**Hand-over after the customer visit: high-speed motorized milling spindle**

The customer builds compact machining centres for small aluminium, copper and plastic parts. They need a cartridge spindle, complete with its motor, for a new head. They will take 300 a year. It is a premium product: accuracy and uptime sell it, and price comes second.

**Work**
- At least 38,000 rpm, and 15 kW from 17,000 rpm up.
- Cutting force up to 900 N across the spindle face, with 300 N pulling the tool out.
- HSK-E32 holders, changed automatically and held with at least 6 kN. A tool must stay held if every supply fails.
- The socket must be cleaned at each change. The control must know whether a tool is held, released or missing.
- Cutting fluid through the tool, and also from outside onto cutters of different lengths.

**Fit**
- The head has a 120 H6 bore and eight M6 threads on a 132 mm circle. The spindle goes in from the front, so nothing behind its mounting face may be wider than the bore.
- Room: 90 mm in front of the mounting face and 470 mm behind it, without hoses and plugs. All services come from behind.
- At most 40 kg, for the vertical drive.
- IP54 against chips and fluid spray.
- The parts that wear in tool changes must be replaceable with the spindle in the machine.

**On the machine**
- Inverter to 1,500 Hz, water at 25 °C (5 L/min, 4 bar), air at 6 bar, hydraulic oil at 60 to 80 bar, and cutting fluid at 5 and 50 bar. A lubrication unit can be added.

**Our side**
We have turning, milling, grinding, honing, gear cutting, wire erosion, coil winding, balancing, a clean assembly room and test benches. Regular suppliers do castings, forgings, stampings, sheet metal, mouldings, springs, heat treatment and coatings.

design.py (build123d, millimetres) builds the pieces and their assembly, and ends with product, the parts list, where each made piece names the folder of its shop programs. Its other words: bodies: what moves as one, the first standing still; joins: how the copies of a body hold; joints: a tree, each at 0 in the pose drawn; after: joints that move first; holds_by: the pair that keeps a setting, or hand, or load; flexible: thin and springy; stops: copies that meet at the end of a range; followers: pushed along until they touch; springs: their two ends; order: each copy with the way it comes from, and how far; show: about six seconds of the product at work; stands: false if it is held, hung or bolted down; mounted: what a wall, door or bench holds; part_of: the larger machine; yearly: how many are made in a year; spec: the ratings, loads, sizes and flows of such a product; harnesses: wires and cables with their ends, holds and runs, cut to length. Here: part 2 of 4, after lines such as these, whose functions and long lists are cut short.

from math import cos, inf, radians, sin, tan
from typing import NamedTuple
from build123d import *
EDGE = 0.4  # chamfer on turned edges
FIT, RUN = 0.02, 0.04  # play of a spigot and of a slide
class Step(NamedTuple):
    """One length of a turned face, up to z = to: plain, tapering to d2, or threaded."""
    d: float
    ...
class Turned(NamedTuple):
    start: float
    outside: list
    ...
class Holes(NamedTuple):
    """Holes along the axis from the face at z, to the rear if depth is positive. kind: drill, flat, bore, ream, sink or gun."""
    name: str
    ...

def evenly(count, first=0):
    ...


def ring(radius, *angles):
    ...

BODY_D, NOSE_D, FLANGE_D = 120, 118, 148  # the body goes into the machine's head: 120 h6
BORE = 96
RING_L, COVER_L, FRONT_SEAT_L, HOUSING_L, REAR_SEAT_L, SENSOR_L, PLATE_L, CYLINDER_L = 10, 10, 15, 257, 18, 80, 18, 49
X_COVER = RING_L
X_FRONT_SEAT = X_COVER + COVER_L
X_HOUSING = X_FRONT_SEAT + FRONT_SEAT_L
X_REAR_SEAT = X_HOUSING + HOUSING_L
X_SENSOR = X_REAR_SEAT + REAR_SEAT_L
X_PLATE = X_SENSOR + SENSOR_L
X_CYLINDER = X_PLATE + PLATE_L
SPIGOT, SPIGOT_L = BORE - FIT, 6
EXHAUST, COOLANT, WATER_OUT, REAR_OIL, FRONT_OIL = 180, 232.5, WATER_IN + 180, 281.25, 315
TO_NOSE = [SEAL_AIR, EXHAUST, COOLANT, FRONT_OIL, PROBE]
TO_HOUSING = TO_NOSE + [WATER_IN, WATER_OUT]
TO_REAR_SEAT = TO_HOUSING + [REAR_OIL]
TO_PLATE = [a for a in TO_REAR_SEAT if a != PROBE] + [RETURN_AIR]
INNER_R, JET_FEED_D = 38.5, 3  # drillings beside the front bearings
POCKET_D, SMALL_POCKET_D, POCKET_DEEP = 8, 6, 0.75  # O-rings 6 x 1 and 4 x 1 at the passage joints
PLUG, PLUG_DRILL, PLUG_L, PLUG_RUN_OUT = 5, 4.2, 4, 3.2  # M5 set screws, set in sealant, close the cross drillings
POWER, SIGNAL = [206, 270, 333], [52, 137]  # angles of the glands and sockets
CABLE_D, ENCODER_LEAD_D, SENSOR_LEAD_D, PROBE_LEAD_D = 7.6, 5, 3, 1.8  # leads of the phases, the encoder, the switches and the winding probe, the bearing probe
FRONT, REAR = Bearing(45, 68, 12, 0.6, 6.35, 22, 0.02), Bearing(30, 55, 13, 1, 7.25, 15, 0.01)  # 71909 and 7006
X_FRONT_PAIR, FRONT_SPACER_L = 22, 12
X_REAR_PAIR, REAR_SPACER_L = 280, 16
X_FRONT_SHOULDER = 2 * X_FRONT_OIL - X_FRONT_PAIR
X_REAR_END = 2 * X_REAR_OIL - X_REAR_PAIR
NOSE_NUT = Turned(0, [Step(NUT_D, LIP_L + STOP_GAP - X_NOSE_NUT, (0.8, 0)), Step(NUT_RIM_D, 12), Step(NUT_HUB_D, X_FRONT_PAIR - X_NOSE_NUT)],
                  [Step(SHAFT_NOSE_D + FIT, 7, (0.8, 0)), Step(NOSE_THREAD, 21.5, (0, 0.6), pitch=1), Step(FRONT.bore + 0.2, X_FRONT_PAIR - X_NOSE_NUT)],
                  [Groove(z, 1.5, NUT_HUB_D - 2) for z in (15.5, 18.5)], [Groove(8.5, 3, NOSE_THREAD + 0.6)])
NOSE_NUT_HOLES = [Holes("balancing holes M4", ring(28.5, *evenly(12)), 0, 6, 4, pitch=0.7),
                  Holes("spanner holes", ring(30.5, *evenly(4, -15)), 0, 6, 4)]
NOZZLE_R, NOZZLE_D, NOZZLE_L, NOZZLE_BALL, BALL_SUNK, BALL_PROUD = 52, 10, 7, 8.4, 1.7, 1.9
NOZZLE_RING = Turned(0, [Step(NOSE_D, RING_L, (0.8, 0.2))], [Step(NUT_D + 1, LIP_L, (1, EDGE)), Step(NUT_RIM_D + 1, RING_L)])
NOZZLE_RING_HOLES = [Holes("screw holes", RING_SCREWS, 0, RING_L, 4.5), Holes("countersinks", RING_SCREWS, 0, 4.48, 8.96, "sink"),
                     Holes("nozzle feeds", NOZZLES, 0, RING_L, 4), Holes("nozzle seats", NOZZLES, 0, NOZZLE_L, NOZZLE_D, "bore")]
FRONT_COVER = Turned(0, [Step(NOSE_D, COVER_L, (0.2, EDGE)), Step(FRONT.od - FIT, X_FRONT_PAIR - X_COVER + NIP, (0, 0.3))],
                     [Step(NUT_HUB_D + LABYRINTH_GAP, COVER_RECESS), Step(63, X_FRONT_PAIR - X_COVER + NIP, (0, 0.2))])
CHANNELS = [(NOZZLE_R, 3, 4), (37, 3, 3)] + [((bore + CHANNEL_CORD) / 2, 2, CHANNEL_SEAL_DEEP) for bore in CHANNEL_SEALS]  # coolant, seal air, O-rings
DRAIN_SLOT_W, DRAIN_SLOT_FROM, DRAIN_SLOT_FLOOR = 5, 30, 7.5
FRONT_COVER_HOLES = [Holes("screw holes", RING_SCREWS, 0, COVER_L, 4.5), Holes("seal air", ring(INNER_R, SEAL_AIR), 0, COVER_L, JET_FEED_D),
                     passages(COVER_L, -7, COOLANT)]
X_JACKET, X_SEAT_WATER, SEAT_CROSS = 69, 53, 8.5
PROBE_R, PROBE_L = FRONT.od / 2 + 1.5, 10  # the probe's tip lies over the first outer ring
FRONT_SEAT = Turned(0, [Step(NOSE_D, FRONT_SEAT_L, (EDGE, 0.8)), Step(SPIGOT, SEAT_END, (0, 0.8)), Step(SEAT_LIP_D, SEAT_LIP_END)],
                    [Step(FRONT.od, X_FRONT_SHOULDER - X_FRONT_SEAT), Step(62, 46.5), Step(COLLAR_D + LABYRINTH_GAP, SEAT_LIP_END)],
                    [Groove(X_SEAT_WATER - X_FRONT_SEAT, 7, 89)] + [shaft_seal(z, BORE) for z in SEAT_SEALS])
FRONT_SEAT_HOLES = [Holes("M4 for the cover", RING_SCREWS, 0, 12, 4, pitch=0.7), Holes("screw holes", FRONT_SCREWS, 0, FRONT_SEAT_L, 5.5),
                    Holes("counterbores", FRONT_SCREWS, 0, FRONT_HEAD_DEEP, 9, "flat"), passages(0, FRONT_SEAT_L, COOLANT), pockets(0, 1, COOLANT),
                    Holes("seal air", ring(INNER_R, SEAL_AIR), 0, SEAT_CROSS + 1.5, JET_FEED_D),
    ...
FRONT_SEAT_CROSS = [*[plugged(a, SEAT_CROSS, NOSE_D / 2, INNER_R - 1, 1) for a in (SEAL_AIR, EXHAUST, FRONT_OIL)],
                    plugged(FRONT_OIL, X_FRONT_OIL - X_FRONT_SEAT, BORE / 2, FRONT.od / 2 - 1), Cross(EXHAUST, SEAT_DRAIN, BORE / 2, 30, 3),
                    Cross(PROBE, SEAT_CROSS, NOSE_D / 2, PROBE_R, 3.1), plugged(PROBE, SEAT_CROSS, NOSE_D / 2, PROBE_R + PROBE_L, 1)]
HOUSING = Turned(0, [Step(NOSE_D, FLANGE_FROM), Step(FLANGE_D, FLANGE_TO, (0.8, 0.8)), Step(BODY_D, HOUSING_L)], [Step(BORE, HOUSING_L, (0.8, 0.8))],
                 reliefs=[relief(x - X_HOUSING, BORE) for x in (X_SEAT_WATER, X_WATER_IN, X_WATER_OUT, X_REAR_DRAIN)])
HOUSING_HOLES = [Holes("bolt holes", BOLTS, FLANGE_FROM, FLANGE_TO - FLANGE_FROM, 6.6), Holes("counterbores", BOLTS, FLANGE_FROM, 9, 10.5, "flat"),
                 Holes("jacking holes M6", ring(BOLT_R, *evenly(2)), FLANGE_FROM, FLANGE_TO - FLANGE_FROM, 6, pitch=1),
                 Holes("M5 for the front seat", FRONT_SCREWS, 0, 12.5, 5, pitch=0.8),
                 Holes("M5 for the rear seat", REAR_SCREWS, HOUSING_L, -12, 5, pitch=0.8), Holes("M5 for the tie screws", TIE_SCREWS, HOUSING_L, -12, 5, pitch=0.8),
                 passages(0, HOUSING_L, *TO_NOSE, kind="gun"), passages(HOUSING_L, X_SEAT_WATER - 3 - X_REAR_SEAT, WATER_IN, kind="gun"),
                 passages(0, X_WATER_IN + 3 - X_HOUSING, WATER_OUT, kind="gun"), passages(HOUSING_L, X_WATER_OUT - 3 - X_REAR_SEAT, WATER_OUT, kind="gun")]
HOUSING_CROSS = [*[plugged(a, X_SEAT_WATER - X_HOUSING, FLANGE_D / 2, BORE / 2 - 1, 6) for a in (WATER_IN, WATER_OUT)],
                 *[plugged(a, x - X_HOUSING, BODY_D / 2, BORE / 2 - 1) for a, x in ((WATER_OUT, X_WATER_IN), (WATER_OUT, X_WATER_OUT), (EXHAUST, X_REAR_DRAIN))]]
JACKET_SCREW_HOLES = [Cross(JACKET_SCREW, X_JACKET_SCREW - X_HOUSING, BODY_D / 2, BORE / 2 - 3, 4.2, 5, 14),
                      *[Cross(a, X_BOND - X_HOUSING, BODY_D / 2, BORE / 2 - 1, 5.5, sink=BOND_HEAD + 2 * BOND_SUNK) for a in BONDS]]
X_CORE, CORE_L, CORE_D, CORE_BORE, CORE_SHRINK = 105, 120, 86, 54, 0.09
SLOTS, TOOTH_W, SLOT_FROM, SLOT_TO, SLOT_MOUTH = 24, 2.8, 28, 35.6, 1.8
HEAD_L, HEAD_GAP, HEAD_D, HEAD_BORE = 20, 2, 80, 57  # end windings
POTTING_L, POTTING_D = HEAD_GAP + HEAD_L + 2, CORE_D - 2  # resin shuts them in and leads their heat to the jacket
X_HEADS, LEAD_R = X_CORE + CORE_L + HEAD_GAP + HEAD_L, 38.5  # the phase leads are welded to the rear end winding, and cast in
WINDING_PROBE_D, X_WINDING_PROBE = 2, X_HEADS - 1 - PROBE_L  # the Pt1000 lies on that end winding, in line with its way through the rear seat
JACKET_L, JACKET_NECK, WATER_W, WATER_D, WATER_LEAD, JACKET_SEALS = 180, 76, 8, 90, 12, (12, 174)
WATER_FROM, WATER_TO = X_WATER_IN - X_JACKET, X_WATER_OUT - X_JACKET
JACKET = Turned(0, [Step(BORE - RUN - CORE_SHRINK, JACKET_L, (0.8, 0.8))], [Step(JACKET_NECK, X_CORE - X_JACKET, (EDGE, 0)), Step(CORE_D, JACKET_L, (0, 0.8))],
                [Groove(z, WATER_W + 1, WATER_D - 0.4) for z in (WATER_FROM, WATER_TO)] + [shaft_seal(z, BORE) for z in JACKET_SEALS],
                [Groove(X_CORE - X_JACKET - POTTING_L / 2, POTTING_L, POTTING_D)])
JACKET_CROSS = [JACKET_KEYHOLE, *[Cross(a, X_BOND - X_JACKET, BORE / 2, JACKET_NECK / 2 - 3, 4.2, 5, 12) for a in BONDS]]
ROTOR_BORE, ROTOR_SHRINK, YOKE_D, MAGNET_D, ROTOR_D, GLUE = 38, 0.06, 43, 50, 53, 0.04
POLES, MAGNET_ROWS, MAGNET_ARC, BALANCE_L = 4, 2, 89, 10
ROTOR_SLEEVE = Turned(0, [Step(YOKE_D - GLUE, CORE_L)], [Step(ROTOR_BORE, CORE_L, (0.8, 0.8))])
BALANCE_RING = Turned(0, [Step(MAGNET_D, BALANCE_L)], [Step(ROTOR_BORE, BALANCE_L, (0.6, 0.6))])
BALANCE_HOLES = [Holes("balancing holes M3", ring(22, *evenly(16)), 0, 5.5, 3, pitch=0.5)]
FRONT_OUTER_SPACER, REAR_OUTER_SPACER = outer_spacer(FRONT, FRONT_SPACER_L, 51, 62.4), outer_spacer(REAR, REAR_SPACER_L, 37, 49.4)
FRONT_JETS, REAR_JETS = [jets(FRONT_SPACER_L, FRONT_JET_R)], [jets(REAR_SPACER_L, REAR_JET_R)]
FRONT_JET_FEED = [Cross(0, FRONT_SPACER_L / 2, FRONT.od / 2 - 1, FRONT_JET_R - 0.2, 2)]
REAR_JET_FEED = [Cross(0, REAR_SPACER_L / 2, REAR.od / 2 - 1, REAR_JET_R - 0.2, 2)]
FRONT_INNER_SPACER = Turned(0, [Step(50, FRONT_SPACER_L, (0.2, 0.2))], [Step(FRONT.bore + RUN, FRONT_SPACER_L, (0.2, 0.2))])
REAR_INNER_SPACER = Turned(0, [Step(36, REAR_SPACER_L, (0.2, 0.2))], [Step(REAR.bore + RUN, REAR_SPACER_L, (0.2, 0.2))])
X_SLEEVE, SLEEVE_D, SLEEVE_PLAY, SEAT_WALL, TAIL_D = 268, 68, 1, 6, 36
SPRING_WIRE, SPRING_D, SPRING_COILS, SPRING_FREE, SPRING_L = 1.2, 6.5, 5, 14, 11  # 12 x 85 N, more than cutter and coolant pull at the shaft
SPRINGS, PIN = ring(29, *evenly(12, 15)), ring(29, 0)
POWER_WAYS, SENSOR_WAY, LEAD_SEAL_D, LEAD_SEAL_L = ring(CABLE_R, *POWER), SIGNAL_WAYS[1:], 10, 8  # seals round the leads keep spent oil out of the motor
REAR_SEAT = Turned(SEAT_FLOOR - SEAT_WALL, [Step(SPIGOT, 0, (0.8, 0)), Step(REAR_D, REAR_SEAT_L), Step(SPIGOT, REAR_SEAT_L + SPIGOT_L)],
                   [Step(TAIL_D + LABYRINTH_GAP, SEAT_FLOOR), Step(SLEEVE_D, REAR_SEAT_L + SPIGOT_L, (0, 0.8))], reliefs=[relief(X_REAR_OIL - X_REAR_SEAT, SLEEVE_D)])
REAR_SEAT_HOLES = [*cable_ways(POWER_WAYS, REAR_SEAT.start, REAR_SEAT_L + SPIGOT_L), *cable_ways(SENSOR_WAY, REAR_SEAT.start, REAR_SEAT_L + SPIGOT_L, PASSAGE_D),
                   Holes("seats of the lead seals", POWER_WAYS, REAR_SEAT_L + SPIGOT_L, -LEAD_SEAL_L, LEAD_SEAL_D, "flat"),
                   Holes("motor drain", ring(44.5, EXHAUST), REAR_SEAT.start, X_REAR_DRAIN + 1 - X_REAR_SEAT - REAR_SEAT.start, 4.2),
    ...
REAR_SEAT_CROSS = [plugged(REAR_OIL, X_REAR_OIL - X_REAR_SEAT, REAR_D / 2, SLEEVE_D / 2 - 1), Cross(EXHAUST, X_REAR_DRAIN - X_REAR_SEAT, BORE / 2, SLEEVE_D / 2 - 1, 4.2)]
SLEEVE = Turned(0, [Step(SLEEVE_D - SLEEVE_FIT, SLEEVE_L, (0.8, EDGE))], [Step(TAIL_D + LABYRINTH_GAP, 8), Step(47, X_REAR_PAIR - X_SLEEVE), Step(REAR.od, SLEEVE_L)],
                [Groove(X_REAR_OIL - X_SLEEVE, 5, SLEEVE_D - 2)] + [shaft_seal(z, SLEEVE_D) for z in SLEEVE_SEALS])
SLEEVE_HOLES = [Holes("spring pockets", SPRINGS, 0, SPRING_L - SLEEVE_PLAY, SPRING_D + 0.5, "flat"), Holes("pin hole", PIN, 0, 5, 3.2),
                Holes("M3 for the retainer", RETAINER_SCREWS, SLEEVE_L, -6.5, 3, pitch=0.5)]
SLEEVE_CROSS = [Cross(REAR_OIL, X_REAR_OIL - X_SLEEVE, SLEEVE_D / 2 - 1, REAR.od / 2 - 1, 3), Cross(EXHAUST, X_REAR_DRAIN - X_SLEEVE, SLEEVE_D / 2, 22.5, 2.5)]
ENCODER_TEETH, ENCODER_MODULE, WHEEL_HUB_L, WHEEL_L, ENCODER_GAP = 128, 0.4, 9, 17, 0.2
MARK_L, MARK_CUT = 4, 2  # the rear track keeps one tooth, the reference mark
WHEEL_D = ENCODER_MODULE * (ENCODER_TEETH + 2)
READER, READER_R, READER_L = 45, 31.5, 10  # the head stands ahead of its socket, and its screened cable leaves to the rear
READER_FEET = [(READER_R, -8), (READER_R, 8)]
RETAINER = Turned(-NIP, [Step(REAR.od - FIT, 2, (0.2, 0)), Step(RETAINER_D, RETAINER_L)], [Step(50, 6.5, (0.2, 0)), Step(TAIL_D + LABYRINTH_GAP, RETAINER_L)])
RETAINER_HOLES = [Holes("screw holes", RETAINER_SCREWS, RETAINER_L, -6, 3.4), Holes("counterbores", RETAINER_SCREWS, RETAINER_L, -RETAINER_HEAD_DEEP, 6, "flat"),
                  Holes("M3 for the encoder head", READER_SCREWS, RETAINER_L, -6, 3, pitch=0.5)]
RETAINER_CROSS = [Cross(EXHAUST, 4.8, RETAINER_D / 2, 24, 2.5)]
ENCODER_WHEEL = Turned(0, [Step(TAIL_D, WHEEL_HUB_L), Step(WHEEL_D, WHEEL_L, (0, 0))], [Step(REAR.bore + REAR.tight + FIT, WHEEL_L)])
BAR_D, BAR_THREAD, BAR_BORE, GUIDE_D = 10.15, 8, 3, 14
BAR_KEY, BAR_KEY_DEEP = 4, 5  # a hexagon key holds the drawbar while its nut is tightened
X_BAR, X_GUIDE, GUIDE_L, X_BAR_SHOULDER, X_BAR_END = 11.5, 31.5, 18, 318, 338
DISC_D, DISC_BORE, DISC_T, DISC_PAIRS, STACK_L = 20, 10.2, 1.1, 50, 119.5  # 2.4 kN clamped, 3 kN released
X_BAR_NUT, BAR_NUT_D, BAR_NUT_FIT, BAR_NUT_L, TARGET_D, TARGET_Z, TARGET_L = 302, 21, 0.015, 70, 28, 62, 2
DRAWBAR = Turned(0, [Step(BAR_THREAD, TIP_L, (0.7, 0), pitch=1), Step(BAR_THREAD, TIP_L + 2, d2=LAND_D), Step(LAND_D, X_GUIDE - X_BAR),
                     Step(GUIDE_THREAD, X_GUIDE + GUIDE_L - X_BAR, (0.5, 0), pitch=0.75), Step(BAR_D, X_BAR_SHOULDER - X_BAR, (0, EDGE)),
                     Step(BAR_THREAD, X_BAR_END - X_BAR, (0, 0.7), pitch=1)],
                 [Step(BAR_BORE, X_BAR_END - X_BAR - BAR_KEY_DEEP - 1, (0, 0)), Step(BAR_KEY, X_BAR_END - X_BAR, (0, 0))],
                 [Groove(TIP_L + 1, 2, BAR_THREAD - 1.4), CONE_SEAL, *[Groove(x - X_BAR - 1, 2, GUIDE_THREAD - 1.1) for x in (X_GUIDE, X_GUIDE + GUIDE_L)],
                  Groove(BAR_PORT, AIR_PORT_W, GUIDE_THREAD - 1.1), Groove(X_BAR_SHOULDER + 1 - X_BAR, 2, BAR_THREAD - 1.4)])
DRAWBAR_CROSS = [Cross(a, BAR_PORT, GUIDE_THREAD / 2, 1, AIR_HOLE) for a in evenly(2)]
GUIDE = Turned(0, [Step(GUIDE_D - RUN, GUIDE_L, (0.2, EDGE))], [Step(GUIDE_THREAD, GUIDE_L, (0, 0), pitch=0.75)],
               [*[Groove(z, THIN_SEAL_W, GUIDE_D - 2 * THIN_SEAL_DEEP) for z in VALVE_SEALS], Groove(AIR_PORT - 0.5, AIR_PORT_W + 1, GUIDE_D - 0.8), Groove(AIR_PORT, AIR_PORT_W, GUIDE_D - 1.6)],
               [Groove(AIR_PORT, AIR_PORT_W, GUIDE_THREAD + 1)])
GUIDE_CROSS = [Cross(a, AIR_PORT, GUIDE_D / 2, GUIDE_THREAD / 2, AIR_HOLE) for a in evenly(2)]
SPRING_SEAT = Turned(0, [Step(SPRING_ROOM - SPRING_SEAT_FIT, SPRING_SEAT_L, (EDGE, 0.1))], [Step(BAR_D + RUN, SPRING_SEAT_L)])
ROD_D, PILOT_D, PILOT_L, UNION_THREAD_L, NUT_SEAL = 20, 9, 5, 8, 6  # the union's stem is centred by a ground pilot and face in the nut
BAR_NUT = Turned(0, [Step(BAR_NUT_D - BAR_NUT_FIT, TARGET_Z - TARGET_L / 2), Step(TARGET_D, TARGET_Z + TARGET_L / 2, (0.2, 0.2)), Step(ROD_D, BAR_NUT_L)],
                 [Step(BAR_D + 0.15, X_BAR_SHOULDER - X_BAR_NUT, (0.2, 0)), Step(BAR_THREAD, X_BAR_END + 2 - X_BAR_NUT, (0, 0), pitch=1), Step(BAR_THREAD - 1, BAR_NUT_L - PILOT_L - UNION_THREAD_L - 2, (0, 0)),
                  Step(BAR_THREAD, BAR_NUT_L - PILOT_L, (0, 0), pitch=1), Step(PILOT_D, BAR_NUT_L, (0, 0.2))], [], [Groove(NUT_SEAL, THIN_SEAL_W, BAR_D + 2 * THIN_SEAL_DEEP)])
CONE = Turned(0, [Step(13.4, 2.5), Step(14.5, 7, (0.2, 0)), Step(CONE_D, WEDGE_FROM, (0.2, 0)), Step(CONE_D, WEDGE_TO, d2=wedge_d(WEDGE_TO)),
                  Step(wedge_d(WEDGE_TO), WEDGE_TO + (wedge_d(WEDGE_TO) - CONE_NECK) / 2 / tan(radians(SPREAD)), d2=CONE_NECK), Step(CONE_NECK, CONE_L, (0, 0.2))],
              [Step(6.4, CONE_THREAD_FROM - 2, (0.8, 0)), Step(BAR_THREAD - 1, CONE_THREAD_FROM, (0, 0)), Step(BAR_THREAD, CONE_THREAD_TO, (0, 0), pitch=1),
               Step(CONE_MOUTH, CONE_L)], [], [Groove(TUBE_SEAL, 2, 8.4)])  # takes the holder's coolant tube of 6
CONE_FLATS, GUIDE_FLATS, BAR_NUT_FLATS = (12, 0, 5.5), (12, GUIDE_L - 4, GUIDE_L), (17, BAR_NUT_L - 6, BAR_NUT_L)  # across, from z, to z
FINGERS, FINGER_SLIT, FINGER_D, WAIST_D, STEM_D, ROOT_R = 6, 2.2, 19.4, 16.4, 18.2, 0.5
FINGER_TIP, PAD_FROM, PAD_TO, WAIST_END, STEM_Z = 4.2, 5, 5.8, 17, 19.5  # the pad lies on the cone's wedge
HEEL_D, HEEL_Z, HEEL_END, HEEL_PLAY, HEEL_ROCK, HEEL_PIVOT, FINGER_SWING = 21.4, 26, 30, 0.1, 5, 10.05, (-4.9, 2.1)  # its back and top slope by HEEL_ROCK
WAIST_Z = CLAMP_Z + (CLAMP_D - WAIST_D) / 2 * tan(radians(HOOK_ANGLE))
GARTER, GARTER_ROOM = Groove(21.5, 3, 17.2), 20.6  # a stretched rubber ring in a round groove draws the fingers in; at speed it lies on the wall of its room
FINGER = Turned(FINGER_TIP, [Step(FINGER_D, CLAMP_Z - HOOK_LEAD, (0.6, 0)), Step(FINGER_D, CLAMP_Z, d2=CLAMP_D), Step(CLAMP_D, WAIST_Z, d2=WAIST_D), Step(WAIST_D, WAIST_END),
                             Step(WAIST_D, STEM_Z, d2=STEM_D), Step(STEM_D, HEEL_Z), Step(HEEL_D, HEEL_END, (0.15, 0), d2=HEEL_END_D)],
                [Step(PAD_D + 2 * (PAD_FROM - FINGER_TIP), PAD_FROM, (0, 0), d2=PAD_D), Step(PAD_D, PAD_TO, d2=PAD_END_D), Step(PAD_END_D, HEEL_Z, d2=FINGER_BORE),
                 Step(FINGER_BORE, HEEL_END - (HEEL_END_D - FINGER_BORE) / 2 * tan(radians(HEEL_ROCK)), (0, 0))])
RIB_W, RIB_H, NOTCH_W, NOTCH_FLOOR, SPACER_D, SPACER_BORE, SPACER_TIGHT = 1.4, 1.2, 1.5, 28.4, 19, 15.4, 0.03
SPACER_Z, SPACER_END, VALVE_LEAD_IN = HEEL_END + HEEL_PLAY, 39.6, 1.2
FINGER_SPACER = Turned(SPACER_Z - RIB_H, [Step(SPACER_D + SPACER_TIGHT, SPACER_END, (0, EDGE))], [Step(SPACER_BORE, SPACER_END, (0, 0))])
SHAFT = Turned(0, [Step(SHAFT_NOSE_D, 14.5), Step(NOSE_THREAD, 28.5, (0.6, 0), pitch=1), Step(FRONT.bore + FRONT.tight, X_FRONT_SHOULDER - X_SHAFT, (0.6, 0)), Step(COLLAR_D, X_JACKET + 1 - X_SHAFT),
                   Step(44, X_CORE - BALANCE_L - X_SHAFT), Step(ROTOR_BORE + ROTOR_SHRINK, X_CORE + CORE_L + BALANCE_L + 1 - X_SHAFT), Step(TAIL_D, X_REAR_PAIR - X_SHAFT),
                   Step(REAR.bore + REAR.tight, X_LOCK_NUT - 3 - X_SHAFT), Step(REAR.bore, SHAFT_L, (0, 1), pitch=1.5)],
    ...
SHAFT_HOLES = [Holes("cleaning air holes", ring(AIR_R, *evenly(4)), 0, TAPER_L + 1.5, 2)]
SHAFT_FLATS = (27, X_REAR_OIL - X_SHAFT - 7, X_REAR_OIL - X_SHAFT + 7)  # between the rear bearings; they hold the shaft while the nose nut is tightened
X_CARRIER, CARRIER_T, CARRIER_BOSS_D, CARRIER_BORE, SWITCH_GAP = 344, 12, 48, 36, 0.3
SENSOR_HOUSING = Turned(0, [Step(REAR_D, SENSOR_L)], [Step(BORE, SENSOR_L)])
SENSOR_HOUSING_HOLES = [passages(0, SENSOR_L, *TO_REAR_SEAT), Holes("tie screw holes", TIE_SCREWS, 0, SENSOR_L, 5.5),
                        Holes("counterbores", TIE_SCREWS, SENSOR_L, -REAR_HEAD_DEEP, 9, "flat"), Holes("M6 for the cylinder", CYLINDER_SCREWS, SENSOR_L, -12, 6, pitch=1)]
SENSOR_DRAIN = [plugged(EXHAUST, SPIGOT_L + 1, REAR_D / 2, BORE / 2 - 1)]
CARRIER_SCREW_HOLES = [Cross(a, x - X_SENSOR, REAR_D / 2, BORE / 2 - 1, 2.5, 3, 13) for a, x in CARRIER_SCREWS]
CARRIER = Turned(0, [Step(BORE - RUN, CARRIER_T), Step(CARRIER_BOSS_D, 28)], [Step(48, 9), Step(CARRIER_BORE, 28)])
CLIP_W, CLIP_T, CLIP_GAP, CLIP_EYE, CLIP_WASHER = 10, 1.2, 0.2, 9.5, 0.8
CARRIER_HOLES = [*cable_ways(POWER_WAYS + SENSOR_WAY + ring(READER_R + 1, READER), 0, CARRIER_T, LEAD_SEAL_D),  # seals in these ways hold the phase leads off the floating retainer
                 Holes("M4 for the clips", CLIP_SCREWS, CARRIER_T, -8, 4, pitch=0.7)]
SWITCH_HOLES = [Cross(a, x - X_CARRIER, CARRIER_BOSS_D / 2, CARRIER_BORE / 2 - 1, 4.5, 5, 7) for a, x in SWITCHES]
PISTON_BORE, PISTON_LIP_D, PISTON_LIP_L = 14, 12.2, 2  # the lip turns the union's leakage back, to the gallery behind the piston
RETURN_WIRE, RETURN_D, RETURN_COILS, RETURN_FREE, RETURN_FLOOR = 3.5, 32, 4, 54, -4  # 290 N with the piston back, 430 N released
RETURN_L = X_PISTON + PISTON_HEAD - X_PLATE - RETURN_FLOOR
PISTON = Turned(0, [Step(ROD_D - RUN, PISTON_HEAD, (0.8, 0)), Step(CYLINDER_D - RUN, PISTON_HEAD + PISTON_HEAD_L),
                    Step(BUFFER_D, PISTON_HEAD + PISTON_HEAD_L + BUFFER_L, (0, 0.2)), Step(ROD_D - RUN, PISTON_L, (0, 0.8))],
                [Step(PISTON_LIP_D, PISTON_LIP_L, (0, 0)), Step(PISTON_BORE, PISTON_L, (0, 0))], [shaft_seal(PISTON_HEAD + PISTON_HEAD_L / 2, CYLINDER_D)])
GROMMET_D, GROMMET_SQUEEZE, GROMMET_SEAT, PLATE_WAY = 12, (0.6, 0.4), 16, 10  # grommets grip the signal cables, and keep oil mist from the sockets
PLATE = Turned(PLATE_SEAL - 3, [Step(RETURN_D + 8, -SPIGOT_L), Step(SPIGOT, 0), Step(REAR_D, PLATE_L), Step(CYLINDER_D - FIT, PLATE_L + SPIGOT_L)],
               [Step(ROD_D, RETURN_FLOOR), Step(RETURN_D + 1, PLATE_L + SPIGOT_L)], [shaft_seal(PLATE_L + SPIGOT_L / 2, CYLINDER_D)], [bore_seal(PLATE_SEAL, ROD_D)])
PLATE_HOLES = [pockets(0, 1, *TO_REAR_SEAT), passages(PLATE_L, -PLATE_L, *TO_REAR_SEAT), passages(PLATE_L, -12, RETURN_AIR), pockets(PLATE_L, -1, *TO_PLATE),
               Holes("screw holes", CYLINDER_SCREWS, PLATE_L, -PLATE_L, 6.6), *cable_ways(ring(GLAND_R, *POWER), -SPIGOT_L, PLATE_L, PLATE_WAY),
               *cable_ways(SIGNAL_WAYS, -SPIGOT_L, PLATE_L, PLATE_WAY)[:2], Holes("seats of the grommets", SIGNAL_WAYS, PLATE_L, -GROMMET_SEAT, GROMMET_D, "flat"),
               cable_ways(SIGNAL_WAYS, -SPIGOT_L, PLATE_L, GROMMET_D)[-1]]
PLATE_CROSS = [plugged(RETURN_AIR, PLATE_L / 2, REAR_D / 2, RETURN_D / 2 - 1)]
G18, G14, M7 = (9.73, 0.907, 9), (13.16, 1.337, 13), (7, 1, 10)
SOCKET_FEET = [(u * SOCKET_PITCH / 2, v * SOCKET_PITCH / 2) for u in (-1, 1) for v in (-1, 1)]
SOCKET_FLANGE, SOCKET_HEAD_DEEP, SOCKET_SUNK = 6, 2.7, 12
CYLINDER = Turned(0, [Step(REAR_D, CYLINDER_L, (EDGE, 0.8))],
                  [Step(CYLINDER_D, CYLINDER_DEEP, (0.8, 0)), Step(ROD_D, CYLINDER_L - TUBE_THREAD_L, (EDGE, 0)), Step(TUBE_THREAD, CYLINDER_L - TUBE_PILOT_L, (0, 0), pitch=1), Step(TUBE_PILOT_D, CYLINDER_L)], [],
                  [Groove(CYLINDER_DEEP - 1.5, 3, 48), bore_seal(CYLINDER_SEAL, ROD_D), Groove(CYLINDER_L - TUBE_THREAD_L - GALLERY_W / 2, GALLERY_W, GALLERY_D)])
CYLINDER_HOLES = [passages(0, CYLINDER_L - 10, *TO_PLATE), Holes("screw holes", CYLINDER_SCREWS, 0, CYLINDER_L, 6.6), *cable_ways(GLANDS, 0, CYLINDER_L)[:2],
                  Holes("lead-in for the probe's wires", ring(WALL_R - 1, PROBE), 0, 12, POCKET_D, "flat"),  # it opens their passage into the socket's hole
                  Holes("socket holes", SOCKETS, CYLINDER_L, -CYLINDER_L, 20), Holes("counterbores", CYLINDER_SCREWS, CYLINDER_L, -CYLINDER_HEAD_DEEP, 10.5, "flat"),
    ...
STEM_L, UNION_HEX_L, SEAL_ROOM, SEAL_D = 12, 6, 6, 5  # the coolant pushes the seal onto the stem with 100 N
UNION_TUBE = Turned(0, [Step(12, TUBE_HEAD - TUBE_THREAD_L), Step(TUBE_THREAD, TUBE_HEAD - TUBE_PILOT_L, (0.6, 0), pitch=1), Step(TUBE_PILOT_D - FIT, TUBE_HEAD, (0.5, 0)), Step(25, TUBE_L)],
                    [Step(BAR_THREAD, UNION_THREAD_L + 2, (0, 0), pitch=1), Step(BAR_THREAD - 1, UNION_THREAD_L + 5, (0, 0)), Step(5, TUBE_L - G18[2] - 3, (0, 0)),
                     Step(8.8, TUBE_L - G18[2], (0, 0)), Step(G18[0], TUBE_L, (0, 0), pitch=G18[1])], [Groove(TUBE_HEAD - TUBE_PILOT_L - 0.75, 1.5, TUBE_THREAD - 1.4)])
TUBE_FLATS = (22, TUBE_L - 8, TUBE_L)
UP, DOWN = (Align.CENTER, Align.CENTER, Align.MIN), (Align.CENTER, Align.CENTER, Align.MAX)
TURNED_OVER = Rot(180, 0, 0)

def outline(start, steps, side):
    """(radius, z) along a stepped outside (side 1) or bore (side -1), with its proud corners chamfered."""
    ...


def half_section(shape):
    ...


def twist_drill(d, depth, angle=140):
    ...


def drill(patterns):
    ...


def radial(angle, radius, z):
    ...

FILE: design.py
def cross_drill(holes):
    for hole in holes:
        with Locations(radial(hole.angle, hole.outer, hole.z) * TURNED_OVER):
            twist_drill(hole.d, hole.outer - hole.inner, 118)
            if hole.thread:
                Cylinder(hole.thread / 2, hole.thread_depth, align=UP, mode=Mode.SUBTRACT)
            if hole.sink:
                Cone(hole.sink / 2, 0, hole.sink / 2, align=UP, mode=Mode.SUBTRACT)


def flats(across, low, high):
    with Locations((0, 0, low)), PolarLocations(across, 2, 90):
        Box(across, 2 * across, high - low, align=UP, mode=Mode.SUBTRACT)


def turned(shape, holes=(), cross=(), spanner=None):
    """A turned piece with its holes along the axis, its cross drillings and its spanner flats."""
    with BuildPart() as piece:
        revolve(half_section(shape), Axis.Z)
        drill(holes)
        cross_drill(cross)
        if spanner:
            flats(*spanner)
    return piece.part


def make_nose_nut():
    return turned(NOSE_NUT, NOSE_NUT_HOLES)


def make_nozzle_ring():
    return turned(NOZZLE_RING, NOZZLE_RING_HOLES)


def make_front_cover():
    with BuildPart() as cover:
        revolve(half_section(FRONT_COVER), Axis.Z)
        for radius, width, depth in CHANNELS:
            with BuildSketch():
                Circle(radius + width / 2)
                Circle(radius - width / 2, mode=Mode.SUBTRACT)
            extrude(amount=depth, mode=Mode.SUBTRACT)
        with BuildSketch(Plane.XY.offset(DRAIN_SLOT_FLOOR)):  # spent oil runs out to the drain
            SlotCenterPoint(*ring((DRAIN_SLOT_FROM + INNER_R) / 2, EXHAUST), *ring(INNER_R, EXHAUST), DRAIN_SLOT_W)
        extrude(amount=COVER_L, mode=Mode.SUBTRACT)
        drill(FRONT_COVER_HOLES)
    return cover.part


def make_front_seat():
    return turned(FRONT_SEAT, FRONT_SEAT_HOLES, FRONT_SEAT_CROSS)


def make_housing():
    return turned(HOUSING, HOUSING_HOLES, HOUSING_CROSS + JACKET_SCREW_HOLES)


def make_jacket():
    with BuildLine() as path:
        Helix(WATER_LEAD, WATER_LEAD, BORE / 2)
    with BuildPart() as one_turn:
        with BuildSketch(Plane.XZ), Locations((BORE / 2, 0)):
            Rectangle(BORE - WATER_D, WATER_W)
        sweep(path=path.line, is_frenet=True)
    with BuildPart() as jacket:
        revolve(half_section(JACKET), Axis.Z)
        for z in range(WATER_FROM, WATER_TO, WATER_LEAD):  # the spiral water groove
            add(Pos(0, 0, z) * one_turn.part, mode=Mode.SUBTRACT)
        cross_drill(JACKET_CROSS)
    return jacket.part


def slot_sketch():
    half = radians(180 / SLOTS)
    side = [(r, r * tan(half) - TOOTH_W / 2 / cos(half)) for r in (SLOT_FROM, SLOT_TO)]
    with BuildSketch() as slots, PolarLocations(0, SLOTS, 180 / SLOTS):
        Polygon(*[(r, -w) for r, w in side], *side[::-1], align=None)
    return slots.sketch


def make_stator_core(stock=0):
    with BuildPart() as stator:
        with BuildSketch():
            Circle((CORE_D + CORE_SHRINK) / 2 + stock)
            Circle(CORE_BORE / 2, mode=Mode.SUBTRACT)
            add(slot_sketch(), mode=Mode.SUBTRACT)
            with PolarLocations(SLOT_FROM, SLOTS, 180 / SLOTS):
                Rectangle(4, SLOT_MOUTH, mode=Mode.SUBTRACT)
        extrude(amount=CORE_L)
    return stator.part


def make_winding():
    """The room that the three phases and their slot liners fill"""
    with BuildPart() as winding:
        with BuildSketch(Plane.XY.offset(-HEAD_GAP)):
            add(slot_sketch())
        extrude(amount=CORE_L + 2 * HEAD_GAP)
        with BuildSketch(Plane.XZ):
            with Locations(*[((HEAD_D + HEAD_BORE) / 4, z) for z in (-HEAD_GAP - HEAD_L / 2, CORE_L + HEAD_GAP + HEAD_L / 2)]):
                Rectangle((HEAD_D - HEAD_BORE) / 2, HEAD_L)
            fillet(vertices().group_by(Axis.Y)[0] + vertices().group_by(Axis.Y)[-1], 3)
        revolve(axis=Axis.Z)
    return winding.part


def make_potting():
    """Cast under vacuum round a mandrel: two caps, joined through the mouths of the slots."""
    end, tip = CORE_L + POTTING_L, X_WINDING_PROBE - X_CORE
    with BuildPart() as potting:
        revolve(half_section(Turned(-POTTING_L, [Step(POTTING_D, 0, (0, 0)), Step(CORE_D, end, (0, 0))], [Step(CORE_BORE, end, (0, 0))])), Axis.Z)
        add([make_stator_core(), make_winding()], mode=Mode.SUBTRACT)
        drill([Holes("leads", ring(LEAD_R, *POWER), end, -4, CABLE_D, "flat"), Holes("sensor lead", SENSOR_WAY, end, tip + PROBE_L - end, SENSOR_LEAD_D, "flat"),
               Holes("winding probe", SENSOR_WAY, end, tip - end, WINDING_PROBE_D + 0.1, "flat")])
    return potting.part


def tube(outer, bore, length):
    with BuildPart() as piece:
        with BuildSketch():
            Circle(outer / 2)
            Circle(bore / 2, mode=Mode.SUBTRACT)
        extrude(amount=length)
    return piece.part


def make_shaft():
    return turned(SHAFT, SHAFT_HOLES, spanner=SHAFT_FLATS)


def make_rotor_sleeve():
    return turned(ROTOR_SLEEVE)


def make_balance_ring():
    return turned(BALANCE_RING, BALANCE_HOLES)


def make_front_outer_spacer():
    return turned(FRONT_OUTER_SPACER, FRONT_JETS, FRONT_JET_FEED)


def make_front_inner_spacer():
    return turned(FRONT_INNER_SPACER)


def make_rear_outer_spacer():
    return turned(REAR_OUTER_SPACER, REAR_JETS, REAR_JET_FEED)


def make_rear_inner_spacer():
    return turned(REAR_INNER_SPACER)


def make_rear_seat():
    return turned(REAR_SEAT, REAR_SEAT_HOLES, REAR_SEAT_CROSS)


def make_sleeve():
    return turned(SLEEVE, SLEEVE_HOLES, SLEEVE_CROSS)


def make_preload_spring():
    return tube(SPRING_D, SPRING_D - 2 * SPRING_WIRE, SPRING_L)


def make_retainer():
    return turned(RETAINER, RETAINER_HOLES, RETAINER_CROSS)


def make_encoder_wheel():
    flank = [(u * ENCODER_MODULE, ENCODER_MODULE * (0.785 + u * tan(radians(20)))) for u in (-1.25, 1.25)]
    with BuildPart() as wheel:
        revolve(half_section(ENCODER_WHEEL), Axis.Z)
        with BuildSketch(Plane.XY.offset(WHEEL_HUB_L)), PolarLocations(ENCODER_MODULE * ENCODER_TEETH / 2, ENCODER_TEETH, 180 / ENCODER_TEETH):
            Polygon(*[(u, -w) for u, w in flank], *flank[::-1], align=None)
        extrude(amount=WHEEL_L, mode=Mode.SUBTRACT)
        with BuildSketch(Plane.XY.offset(WHEEL_L)):  # from the tooth on one side of the mark round to that on the other
            with BuildLine(mode=Mode.PRIVATE) as track:
                CenterArc((0, 0), WHEEL_D / 2, 360 / ENCODER_TEETH, 360 - 720 / ENCODER_TEETH)
            SlotArc(track.edge(), MARK_CUT)
        extrude(amount=-MARK_L, mode=Mode.SUBTRACT)
    return wheel.part


def make_drawbar():
    with BuildPart() as drawbar:
        add(turned(DRAWBAR, cross=DRAWBAR_CROSS))
        hexagon(BAR_KEY, X_BAR_END - X_BAR - BAR_KEY_DEEP, X_BAR_END - X_BAR, Mode.SUBTRACT)
    return drawbar.part


def make_guide_collar():
    return turned(GUIDE, cross=GUIDE_CROSS, spanner=GUIDE_FLATS)


def make_spring_seat():
    return turned(SPRING_SEAT)


def make_drawbar_nut():
    return turned(BAR_NUT, spanner=BAR_NUT_FLATS)


def make_clamp_cone():
    return turned(CONE, spanner=CONE_FLATS)


def finger_sector():
    """What the slits leave of the ring for one finger."""
    apex = FINGER_SLIT / 2 / sin(radians(180 / FINGERS))
    return [(apex + u, v) for u, v in [(0, 0), *ring(FINGER_D, -180 / FINGERS, 180 / FINGERS)]]


def make_gripper_finger():
    with BuildPart() as finger:
        with BuildSketch(Plane.XZ):
            Polygon(*outline(FINGER_TIP, FINGER.outside, 1), *outline(FINGER_TIP, FINGER.inside, -1)[::-1], align=None)
            fillet([vertices().sort_by_distance((d / 2, z, 0))[0] for d, z in ((WAIST_D, WAIST_Z), (STEM_D, HEEL_Z))], ROOT_R)
            with Locations(((GARTER.d + GARTER.width) / 2, GARTER.z)):
                Circle(GARTER.width / 2, mode=Mode.SUBTRACT)
        revolve(axis=Axis.Z)
        with BuildSketch():
            Polygon(*finger_sector(), align=None)
        extrude(amount=HEEL_END + 1, mode=Mode.INTERSECT)
        with Locations((0, 0, NOTCH_FLOOR)):
            Box(2 * HEEL_D, NOTCH_W, HEEL_END, align=UP, mode=Mode.SUBTRACT)
    return finger.part


def make_finger_spacer():
    with BuildPart() as spacer:
        revolve(half_section(FINGER_SPACER), Axis.Z)
        with BuildSketch(Plane.XY.offset(SPACER_Z)):
            Circle(SPACER_D)
            with PolarLocations(SPACER_D / 2, FINGERS):
                Rectangle(SPACER_D / 2, RIB_W, mode=Mode.SUBTRACT)
        extrude(amount=-RIB_H, mode=Mode.SUBTRACT)
    return spacer.part


def make_sensor_housing():
    return turned(SENSOR_HOUSING, SENSOR_HOUSING_HOLES, SENSOR_DRAIN + CARRIER_SCREW_HOLES)


def make_switch_carrier():
    return turned(CARRIER, CARRIER_HOLES, SWITCH_HOLES)


def make_cylinder_plate():
    return turned(PLATE, PLATE_HOLES, PLATE_CROSS)


def make_piston():
    return turned(PISTON)


def make_return_spring():
    return tube(RETURN_D, RETURN_D - 2 * RETURN_WIRE, RETURN_L)


def make_cylinder():
    return turned(CYLINDER, CYLINDER_HOLES)


def make_union_tube():
    return turned(UNION_TUBE, spanner=TUBE_FLATS)

# Bought parts


def make_outer_ring(b):
    mean = (b.bore + b.od) / 4
    back, front = mean + 0.2 * b.ball, mean + 0.47 * b.ball
    with BuildPart() as outer:
        with BuildSketch(Plane.XZ):  # a high shoulder at the back, relieved at the front
            Polygon((back, 0), (b.od / 2, 0), (b.od / 2, b.width), (front, b.width), (front, b.width / 2), (back, b.width / 2), align=None)
            with Locations((mean, b.width / 2)):
                Circle(0.52 * b.ball, mode=Mode.SUBTRACT)
        revolve(axis=Axis.Z)
        chamfer(outer.edges().filter_by(GeomType.CIRCLE).group_by(SortBy.RADIUS)[-1], b.corner)
    return outer.part


def make_inner_ring(b):
    mean = (b.bore + b.od) / 4
    with BuildPart() as inner:
        add(tube(2 * mean - 0.6 * b.ball, b.bore, b.width))
        chamfer(inner.edges().filter_by(GeomType.CIRCLE).group_by(SortBy.RADIUS)[0], b.corner)
        add(Pos(0, 0, 0.07 * b.width) * tube(2 * mean + 0.24 * b.ball, 2 * mean - 0.24 * b.ball, 0.86 * b.width))  # cage and balls are drawn with this ring
        with Locations((0, 0, b.width / 2)), PolarLocations(mean, b.balls):
            Sphere(b.ball / 2)
    return inner.part


def hexagon_corners(across):
    return ring(across / 2 / cos(radians(30)), *evenly(6, 30))


def hexagon(across, low, high, mode=Mode.ADD):
    extrude(Plane.XY.offset(low) * Face(Wire.make_polygon(hexagon_corners(across))), high - low, mode=mode)


def make_cap_screw(d, length, head, key):
    with BuildPart() as screw:
        Cylinder(head / 2, d, align=UP)
        chamfer(screw.edges().sort_by(Axis.Z)[-1], d / 10)
        Cylinder(d / 2, length, align=DOWN)
        hexagon(key, 0.45 * d, d, Mode.SUBTRACT)
    return screw.part


def make_countersunk_screw(d=4, length=30, head=8.96, key=2.5):
    with BuildPart() as screw:
        Cone(d / 2, head / 2, (head - d) / 2, align=DOWN)
        Cylinder(d / 2, length, align=DOWN)
        hexagon(key, -0.44 * d, 0, Mode.SUBTRACT)
    return screw.part


def make_set_screw(d, length, key, socket=0.39):
    with BuildPart() as screw:
        Cylinder(d / 2, length, align=DOWN)
        chamfer(screw.edges().sort_by(Axis.Z)[0], 0.12 * d)
        hexagon(key, -socket * length, 0, Mode.SUBTRACT)
    return screw.part


def make_pin(d=3, length=10):
    with BuildPart() as pin:
        Cylinder(d / 2, length, align=UP)
        chamfer(pin.edges().filter_by(GeomType.CIRCLE), d / 10)
    return pin.part


def make_o_ring(bore, cord):
    with BuildPart() as o_ring:
        Torus((bore + cord) / 2, cord / 2)
    return o_ring.part


def make_lock_nut(od=45, face=40, width=12):
    with BuildPart() as nut:
        add(tube(od, REAR.bore, width))
        chamfer(nut.edges().group_by(Axis.Z)[0].sort_by(SortBy.RADIUS)[-1], (od - face) / 2)
        with PolarLocations(od / 2, 3, 60):  # spanner slots
            Box(4, 5, width, align=UP, mode=Mode.SUBTRACT)
        with Locations(*[radial(a, od / 2, 7) for a in evenly(3)]):  # locking screws, a little sunk
            Cylinder(3, 2, mode=Mode.SUBTRACT)
            Cylinder(1.5, 4, mode=Mode.SUBTRACT)
    return nut.part


def make_disc_stack(land=0.3):
    pitch = STACK_L / DISC_PAIRS
    cone, inner, outer = pitch - 2 * DISC_T, DISC_BORE / 2, DISC_D / 2
    with BuildPart() as stack:
        with BuildSketch(Plane.XZ):
            Polygon((inner, 0), (outer, 0), (outer, STACK_L), (inner, STACK_L), align=None)
            for k in range(DISC_PAIRS + 1):  # the wedge of air between two nested pairs
                mouth, tip = (outer, inner + land) if k % 2 else (inner, outer - land)
                Polygon((tip, k * pitch), (mouth, k * pitch - cone), (mouth, k * pitch + cone), align=None, mode=Mode.SUBTRACT)
        revolve(axis=Axis.Z)
    return stack.part


def make_magnet():
    with BuildPart() as magnet:
        with BuildSketch(Plane.XZ), Locations((YOKE_D / 2, 0)):
            Rectangle((MAGNET_D - YOKE_D) / 2, CORE_L / MAGNET_ROWS, align=Align.MIN)
        revolve(axis=Axis.Z, revolution_arc=MAGNET_ARC)
    return magnet.part


def make_rotor_band():
    return tube(ROTOR_D, MAGNET_D + GLUE, CORE_L)  # as pushed on in resin: stretched by 0.15, it presses twice as hard as the magnets pull at top speed


def make_nozzle_seat():
    with BuildPart() as seat:
        add(tube(NOZZLE_D + 0.03, 4, NOZZLE_L))
        with Locations((0, 0, BALL_SUNK)):
            Sphere(NOZZLE_BALL / 2, mode=Mode.SUBTRACT)
    return seat.part


def make_nozzle_ball():
    with BuildPart() as ball:
        with Locations((0, 0, BALL_SUNK)):
            Sphere(NOZZLE_BALL / 2)
            Cylinder(1.25, NOZZLE_BALL, mode=Mode.SUBTRACT)
        split(bisect_by=Plane.XY.offset(-BALL_PROUD))
    return ball.part


FITTING_L = 18


def make_fitting(thread, hose, across):
    with BuildPart() as body:
        Cylinder(1.13 * across / 2, FITTING_L - 1.5, align=UP)
        hexagon(across, 0, FITTING_L, Mode.INTERSECT)
        Cylinder(across / 2 - 0.2, FITTING_L, align=UP)
        Cylinder(thread[0] / 2, 6, align=DOWN)
        hexagon(hose - 2, -6, FITTING_L, Mode.SUBTRACT)  # a key tightens it where a spanner has no room
        with Locations((0, 0, FITTING_L)):
            Cylinder(hose / 2 + 0.1, 14, align=DOWN, mode=Mode.SUBTRACT)  # the tube stops here
            Cylinder(hose / 2 + 1, 3, align=DOWN, mode=Mode.SUBTRACT)
        with Locations((0, 0, FITTING_L - 3)):
            Cylinder(hose / 2 + 1.5, 3, align=DOWN, mode=Mode.SUBTRACT)  # room for the collar's barb
    return body.part


def make_fitting_collar(hose):
    return turned(Turned(FITTING_L - 4.5, [Step(hose + 2.9, FITTING_L - 3, (EDGE, 0)), Step(hose + 2, FITTING_L + 1.5), Step(12.5, FITTING_L + 3)], [Step(hose + 0.2, FITTING_L + 3)]))


def make_adaptor():
    with BuildPart() as adaptor:
        hexagon(14, 0, 5)
        Cylinder(6, 15, align=UP)
        Cylinder(G18[0] / 2, 8, align=DOWN)
        Cylinder(2, 30, mode=Mode.SUBTRACT)
    return adaptor.part


GLAND_D = 20  # entry thread, major diameter
GLAND_TL = 7  # length of the entry thread
GLAND_S = 24  # spanner size of body and dome nut
GLAND_H = 24  # height above the panel, tightened
GLAND_HEX = 5.8  # height of the body's hexagon
GLAND_NECK = 20.5  # neck inside the dome nut
GLAND_SEAL = 16.9  # outside of the seal
GLAND_CMAX = 13  # thickest cable that the body passes


def gland_helper(s, z, h):
    with BuildPart() as hexagon:
        with Locations((0, 0, z)):
            Cylinder(0.578 * s, h, align=(Align.CENTER, Align.CENTER, Align.MIN))
        chamfer(hexagon.faces().sort_by(Axis.Z)[-1].edges(), 0.05 * s)
        with BuildSketch(Plane.XY.offset(z)):
            RegularPolygon(s / 2, 6, major_radius=False)
        extrude(amount=h, mode=Mode.INTERSECT)
    return hexagon.part


def make_gland_body():
    r, top = GLAND_D / 2, 0.66 * GLAND_H
    with BuildPart() as body:
        add(gland_helper(GLAND_S, 0, GLAND_HEX))
        with BuildSketch(Plane.XZ):  # entry thread below, neck for the dome nut above
            Polygon((0, -GLAND_TL), (r - 0.7, -GLAND_TL), (r, 0.7 - GLAND_TL), (r, 0.5), (GLAND_NECK / 2, 0.5), (GLAND_NECK / 2, top), (0, top), align=None)
        revolve(axis=Axis.Z)
        with BuildSketch(Plane.XZ):  # cable bore, and the pocket of the seal
            Polygon((0, -GLAND_TL - 1), (GLAND_CMAX / 2 + 0.4, -GLAND_TL - 1), (GLAND_CMAX / 2 + 0.4, GLAND_HEX), (GLAND_SEAL / 2, GLAND_HEX), (GLAND_SEAL / 2, top + 1), (0, top + 1), align=None)
        revolve(axis=Axis.Z, mode=Mode.SUBTRACT)
    return body.part


def make_gland_seal():
    with BuildPart() as seal:
        with BuildSketch(Plane.XZ):
            Polygon((CABLE_D / 2, GLAND_HEX), (GLAND_SEAL / 2 - 0.05, GLAND_HEX), (GLAND_SEAL / 2 - 0.05, 0.7 * GLAND_H), (GLAND_CMAX / 2 + 0.6, 0.93 * GLAND_H), (CABLE_D / 2, 0.93 * GLAND_H), align=None)
        revolve(axis=Axis.Z)
    return seal.part


def make_gland_dome_nut():
    low, mouth = GLAND_HEX + 1, GLAND_CMAX / 2 + 0.7
    with BuildPart() as nut:
        add(gland_helper(GLAND_S, low, 0.64 * GLAND_H - low))
        with BuildSketch(Plane.XZ):  # the rounded dome
            with BuildLine():
                Polyline((0, low), (0.48 * GLAND_S, low), (0.48 * GLAND_S, 0.7 * GLAND_H))
                RadiusArc((0.48 * GLAND_S, 0.7 * GLAND_H), (mouth + 0.5, GLAND_H), -0.42 * GLAND_S)
                Polyline((mouth + 0.5, GLAND_H), (0, GLAND_H), (0, low))
            make_face()
        revolve(axis=Axis.Z)
        with BuildSketch(Plane.XZ):  # thread, then the cone that squeezes the seal
            Polygon((0, low - 1), (GLAND_NECK / 2 + 0.05, low - 1), (GLAND_NECK / 2 + 0.05, 0.67 * GLAND_H), (GLAND_SEAL / 2, 0.7 * GLAND_H + 0.1), (mouth, 0.93 * GLAND_H), (mouth, GLAND_H + 1), (0, GLAND_H + 1), align=None)
        revolve(axis=Axis.Z, mode=Mode.SUBTRACT)
    return nut.part


def make_socket(contacts, top=13):
    with BuildPart() as socket:
        with BuildSketch():
            RectangleRounded(26, 26, 2.5)
            with Locations(*SOCKET_FEET):
                Circle(1.35, mode=Mode.SUBTRACT)
        extrude(amount=SOCKET_FLANGE)
        drill([Holes("counterbores", SOCKET_FEET, SOCKET_FLANGE, -SOCKET_HEAD_DEEP, 4.8, "flat")])  # the plug's nut passes over the screws
        Cylinder(11.5, top, align=UP)
        Cylinder(9.5, SOCKET_SUNK, align=DOWN)
        with Locations((0, 0, top)):
            Cylinder(9.5, 9, align=DOWN, mode=Mode.SUBTRACT)
        with Locations(*contacts):
            Cylinder(0.5, top - 2, align=UP)
    return socket.part


def make_union_stem():
    with BuildPart() as stem:
        Cylinder(BAR_THREAD / 2, PILOT_L + UNION_THREAD_L, align=DOWN)
        Cylinder(PILOT_D / 2 - 0.003, PILOT_L - 0.5, align=DOWN)
        Cylinder(PISTON_LIP_D / 2 - 0.3, 7, align=UP)
        hexagon(9, 0, STEM_L - 1)
        Cylinder(4, STEM_L, align=UP)
        Cylinder(BAR_BORE / 2, 3 * STEM_L, mode=Mode.SUBTRACT)
    return stem.part


def make_union_seal():
    return turned(Turned(0, [Step(8, 3, (0, 0)), Step(SEAL_D - RUN, 15, (0, 0))], [Step(BAR_BORE, 15, (0, 0))]))


def make_union_body():
    with BuildPart() as body:
        hexagon(10, -UNION_HEX_L, 0)
        Cylinder(BAR_THREAD / 2, UNION_THREAD_L, align=UP)
        Cylinder(SEAL_D / 2, 2 * UNION_THREAD_L, mode=Mode.SUBTRACT)
    return body.part


def make_encoder_head():
    with BuildPart() as head:
        with BuildSketch():
            with Locations((WHEEL_D / 2 + ENCODER_GAP, 0)):
                Rectangle(10, 24, align=(Align.MIN, Align.CENTER))
            with Locations(*READER_FEET):
                Circle(1.7, mode=Mode.SUBTRACT)
        extrude(amount=READER_L)
    return head.part


SWITCH_R, SWITCH_L = TARGET_D / 2 + SWITCH_GAP, 16  # the short barrel leaves its cable room to bend


def make_switch():
    with BuildPart() as switch:
        Cylinder(2.5, SWITCH_L, align=UP)
        hexagon(7, CARRIER_BOSS_D / 2 - SWITCH_R, CARRIER_BOSS_D / 2 - SWITCH_R + 2.5)  # its lock nut
    return switch.part


def make_probe(d=3):
    return make_pin(d, PROBE_L)


def make_cable_clip():
    loop, upper = SENSOR_LEAD_D / 2 + CLIP_T, CLIP_T + CLIP_GAP
    with BuildPart() as clip:
        with BuildSketch(Plane.XZ):
            Rectangle(CLIP_EYE + CLIP_W / 2, upper + CLIP_T, align=Align.MIN)
            with Locations((0, loop)):
                Circle(loop)
                Circle(SENSOR_LEAD_D / 2, mode=Mode.SUBTRACT)
            with Locations((0, CLIP_T)):
                Rectangle(2 * CLIP_EYE, CLIP_GAP, align=Align.MIN, mode=Mode.SUBTRACT)
        extrude(amount=CLIP_W / 2, both=True)
        fillet(clip.edges().filter_by(Axis.Z).group_by(Axis.X)[-1], 4)
        with Locations((CLIP_EYE, 0)):
            Hole(2.2)
    return clip.part


def make_grommet(lead, places, squeeze):
    with BuildPart() as grommet:
        Cylinder(GROMMET_D / 2 + squeeze, LEAD_SEAL_L, align=UP)
        with Locations(*places):
            Hole(lead / 2)
    return grommet.part


# Assembly
SPINDLE = Location(Plane(origin=(0, 0, FLANGE_D / 2), x_dir=(0, 0, 1), z_dir=(1, 0, 0)))
SEAT_SIDE, X_LEAD_SEALS = POCKET_DEEP / 2, X_SENSOR + SPIGOT_L - LEAD_SEAL_L
X_CLIPS, X_GROMMETS, X_PROBE_GROMMET = X_CARRIER + CARRIER_T, X_CYLINDER - GROMMET_SEAT, X_CYLINDER - LEAD_SEAL_L
X_CLIP_WASHERS = X_CLIPS + 2 * CLIP_T + CLIP_GAP
PORT_RINGS = [(X_FRONT_SEAT + SEAT_SIDE, [COOLANT]), (X_HOUSING - SEAT_SIDE, TO_NOSE + [WATER_OUT]), (X_REAR_SEAT + SEAT_SIDE, TO_HOUSING),
              (X_SENSOR - SEAT_SIDE, TO_REAR_SEAT), (X_PLATE + SEAT_SIDE, TO_REAR_SEAT), (X_CYLINDER - SEAT_SIDE, TO_PLATE)]
PLUGS = [(x, hole) for x, holes in ((X_HOUSING, HOUSING_CROSS), (X_FRONT_SEAT, FRONT_SEAT_CROSS), (X_REAR_SEAT, REAR_SEAT_CROSS), (X_SENSOR, SENSOR_DRAIN), (X_PLATE, PLATE_CROSS))
         for hole in holes if hole.thread]


def at(x, place=(0, 0), turn=0):
    return SPINDLE * Pos(*place, x) * Rot(0, 0, turn)


def outward(x, place):
    """At a place off the axis, turned so that its x points away from the axis."""
    return at(x, place, Vector(1, 0, 0).get_signed_angle(Vector(*place), Vector(0, 0, 1)))


def across(x, angle, radius):
    return SPINDLE * radial(angle, radius, x)


if __name__ == "__main__":
    front_outer, front_inner, rear_outer, rear_inner = make_outer_ring(FRONT), make_inner_ring(FRONT), make_outer_ring(REAR), make_inner_ring(REAR)
    front_pair = [at(x) * TURNED_OVER for x in (X_FRONT_PAIR + FRONT.width, X_FRONT_SHOULDER)]
    rear_pair = [at(x) for x in (X_REAR_PAIR, X_REAR_END - REAR.width)]
    finger, balance_ring, spring, magnet = make_gripper_finger(), make_balance_ring(), make_preload_spring(), make_magnet()
    m5_screw, plug, port_ring = make_cap_screw(5, 20, 8.5, 4), make_set_screw(PLUG, PLUG_L, 2.5), make_o_ring(6, 1)
    assembly = Compound(children=[
        at(X_HOUSING) * make_housing(),  # Housing-1
        at(0) * make_nozzle_ring(),  # Nozzle ring-1
        at(X_COVER) * make_front_cover(),  # Front cover-1
        at(X_FRONT_SEAT) * make_front_seat(),  # Front seat-1
        at(X_JACKET) * make_jacket(),  # Jacket-1
        at(X_CORE) * make_stator_core(),  # Stator core-1
        at(X_CORE) * make_winding(),  # Winding-1
        at(X_CORE) * make_potting(),  # Potting-1
        at(X_REAR_SEAT) * make_rear_seat(),  # Rear seat-1
        at(X_SLEEVE) * make_sleeve(),  # Sleeve-1
        *[at(X_SLEEVE - SLEEVE_PLAY, p) * spring for p in SPRINGS],  # Preload spring
        at(X_REAR_END) * make_retainer(),  # Retainer-1
        at(X_SENSOR) * make_sensor_housing(),  # Sensor housing-1
        at(X_CARRIER) * make_switch_carrier(),  # Switch carrier-1
        at(X_PLATE) * make_cylinder_plate(),  # Cylinder plate-1
        at(X_CYLINDER) * make_cylinder(),  # Cylinder-1
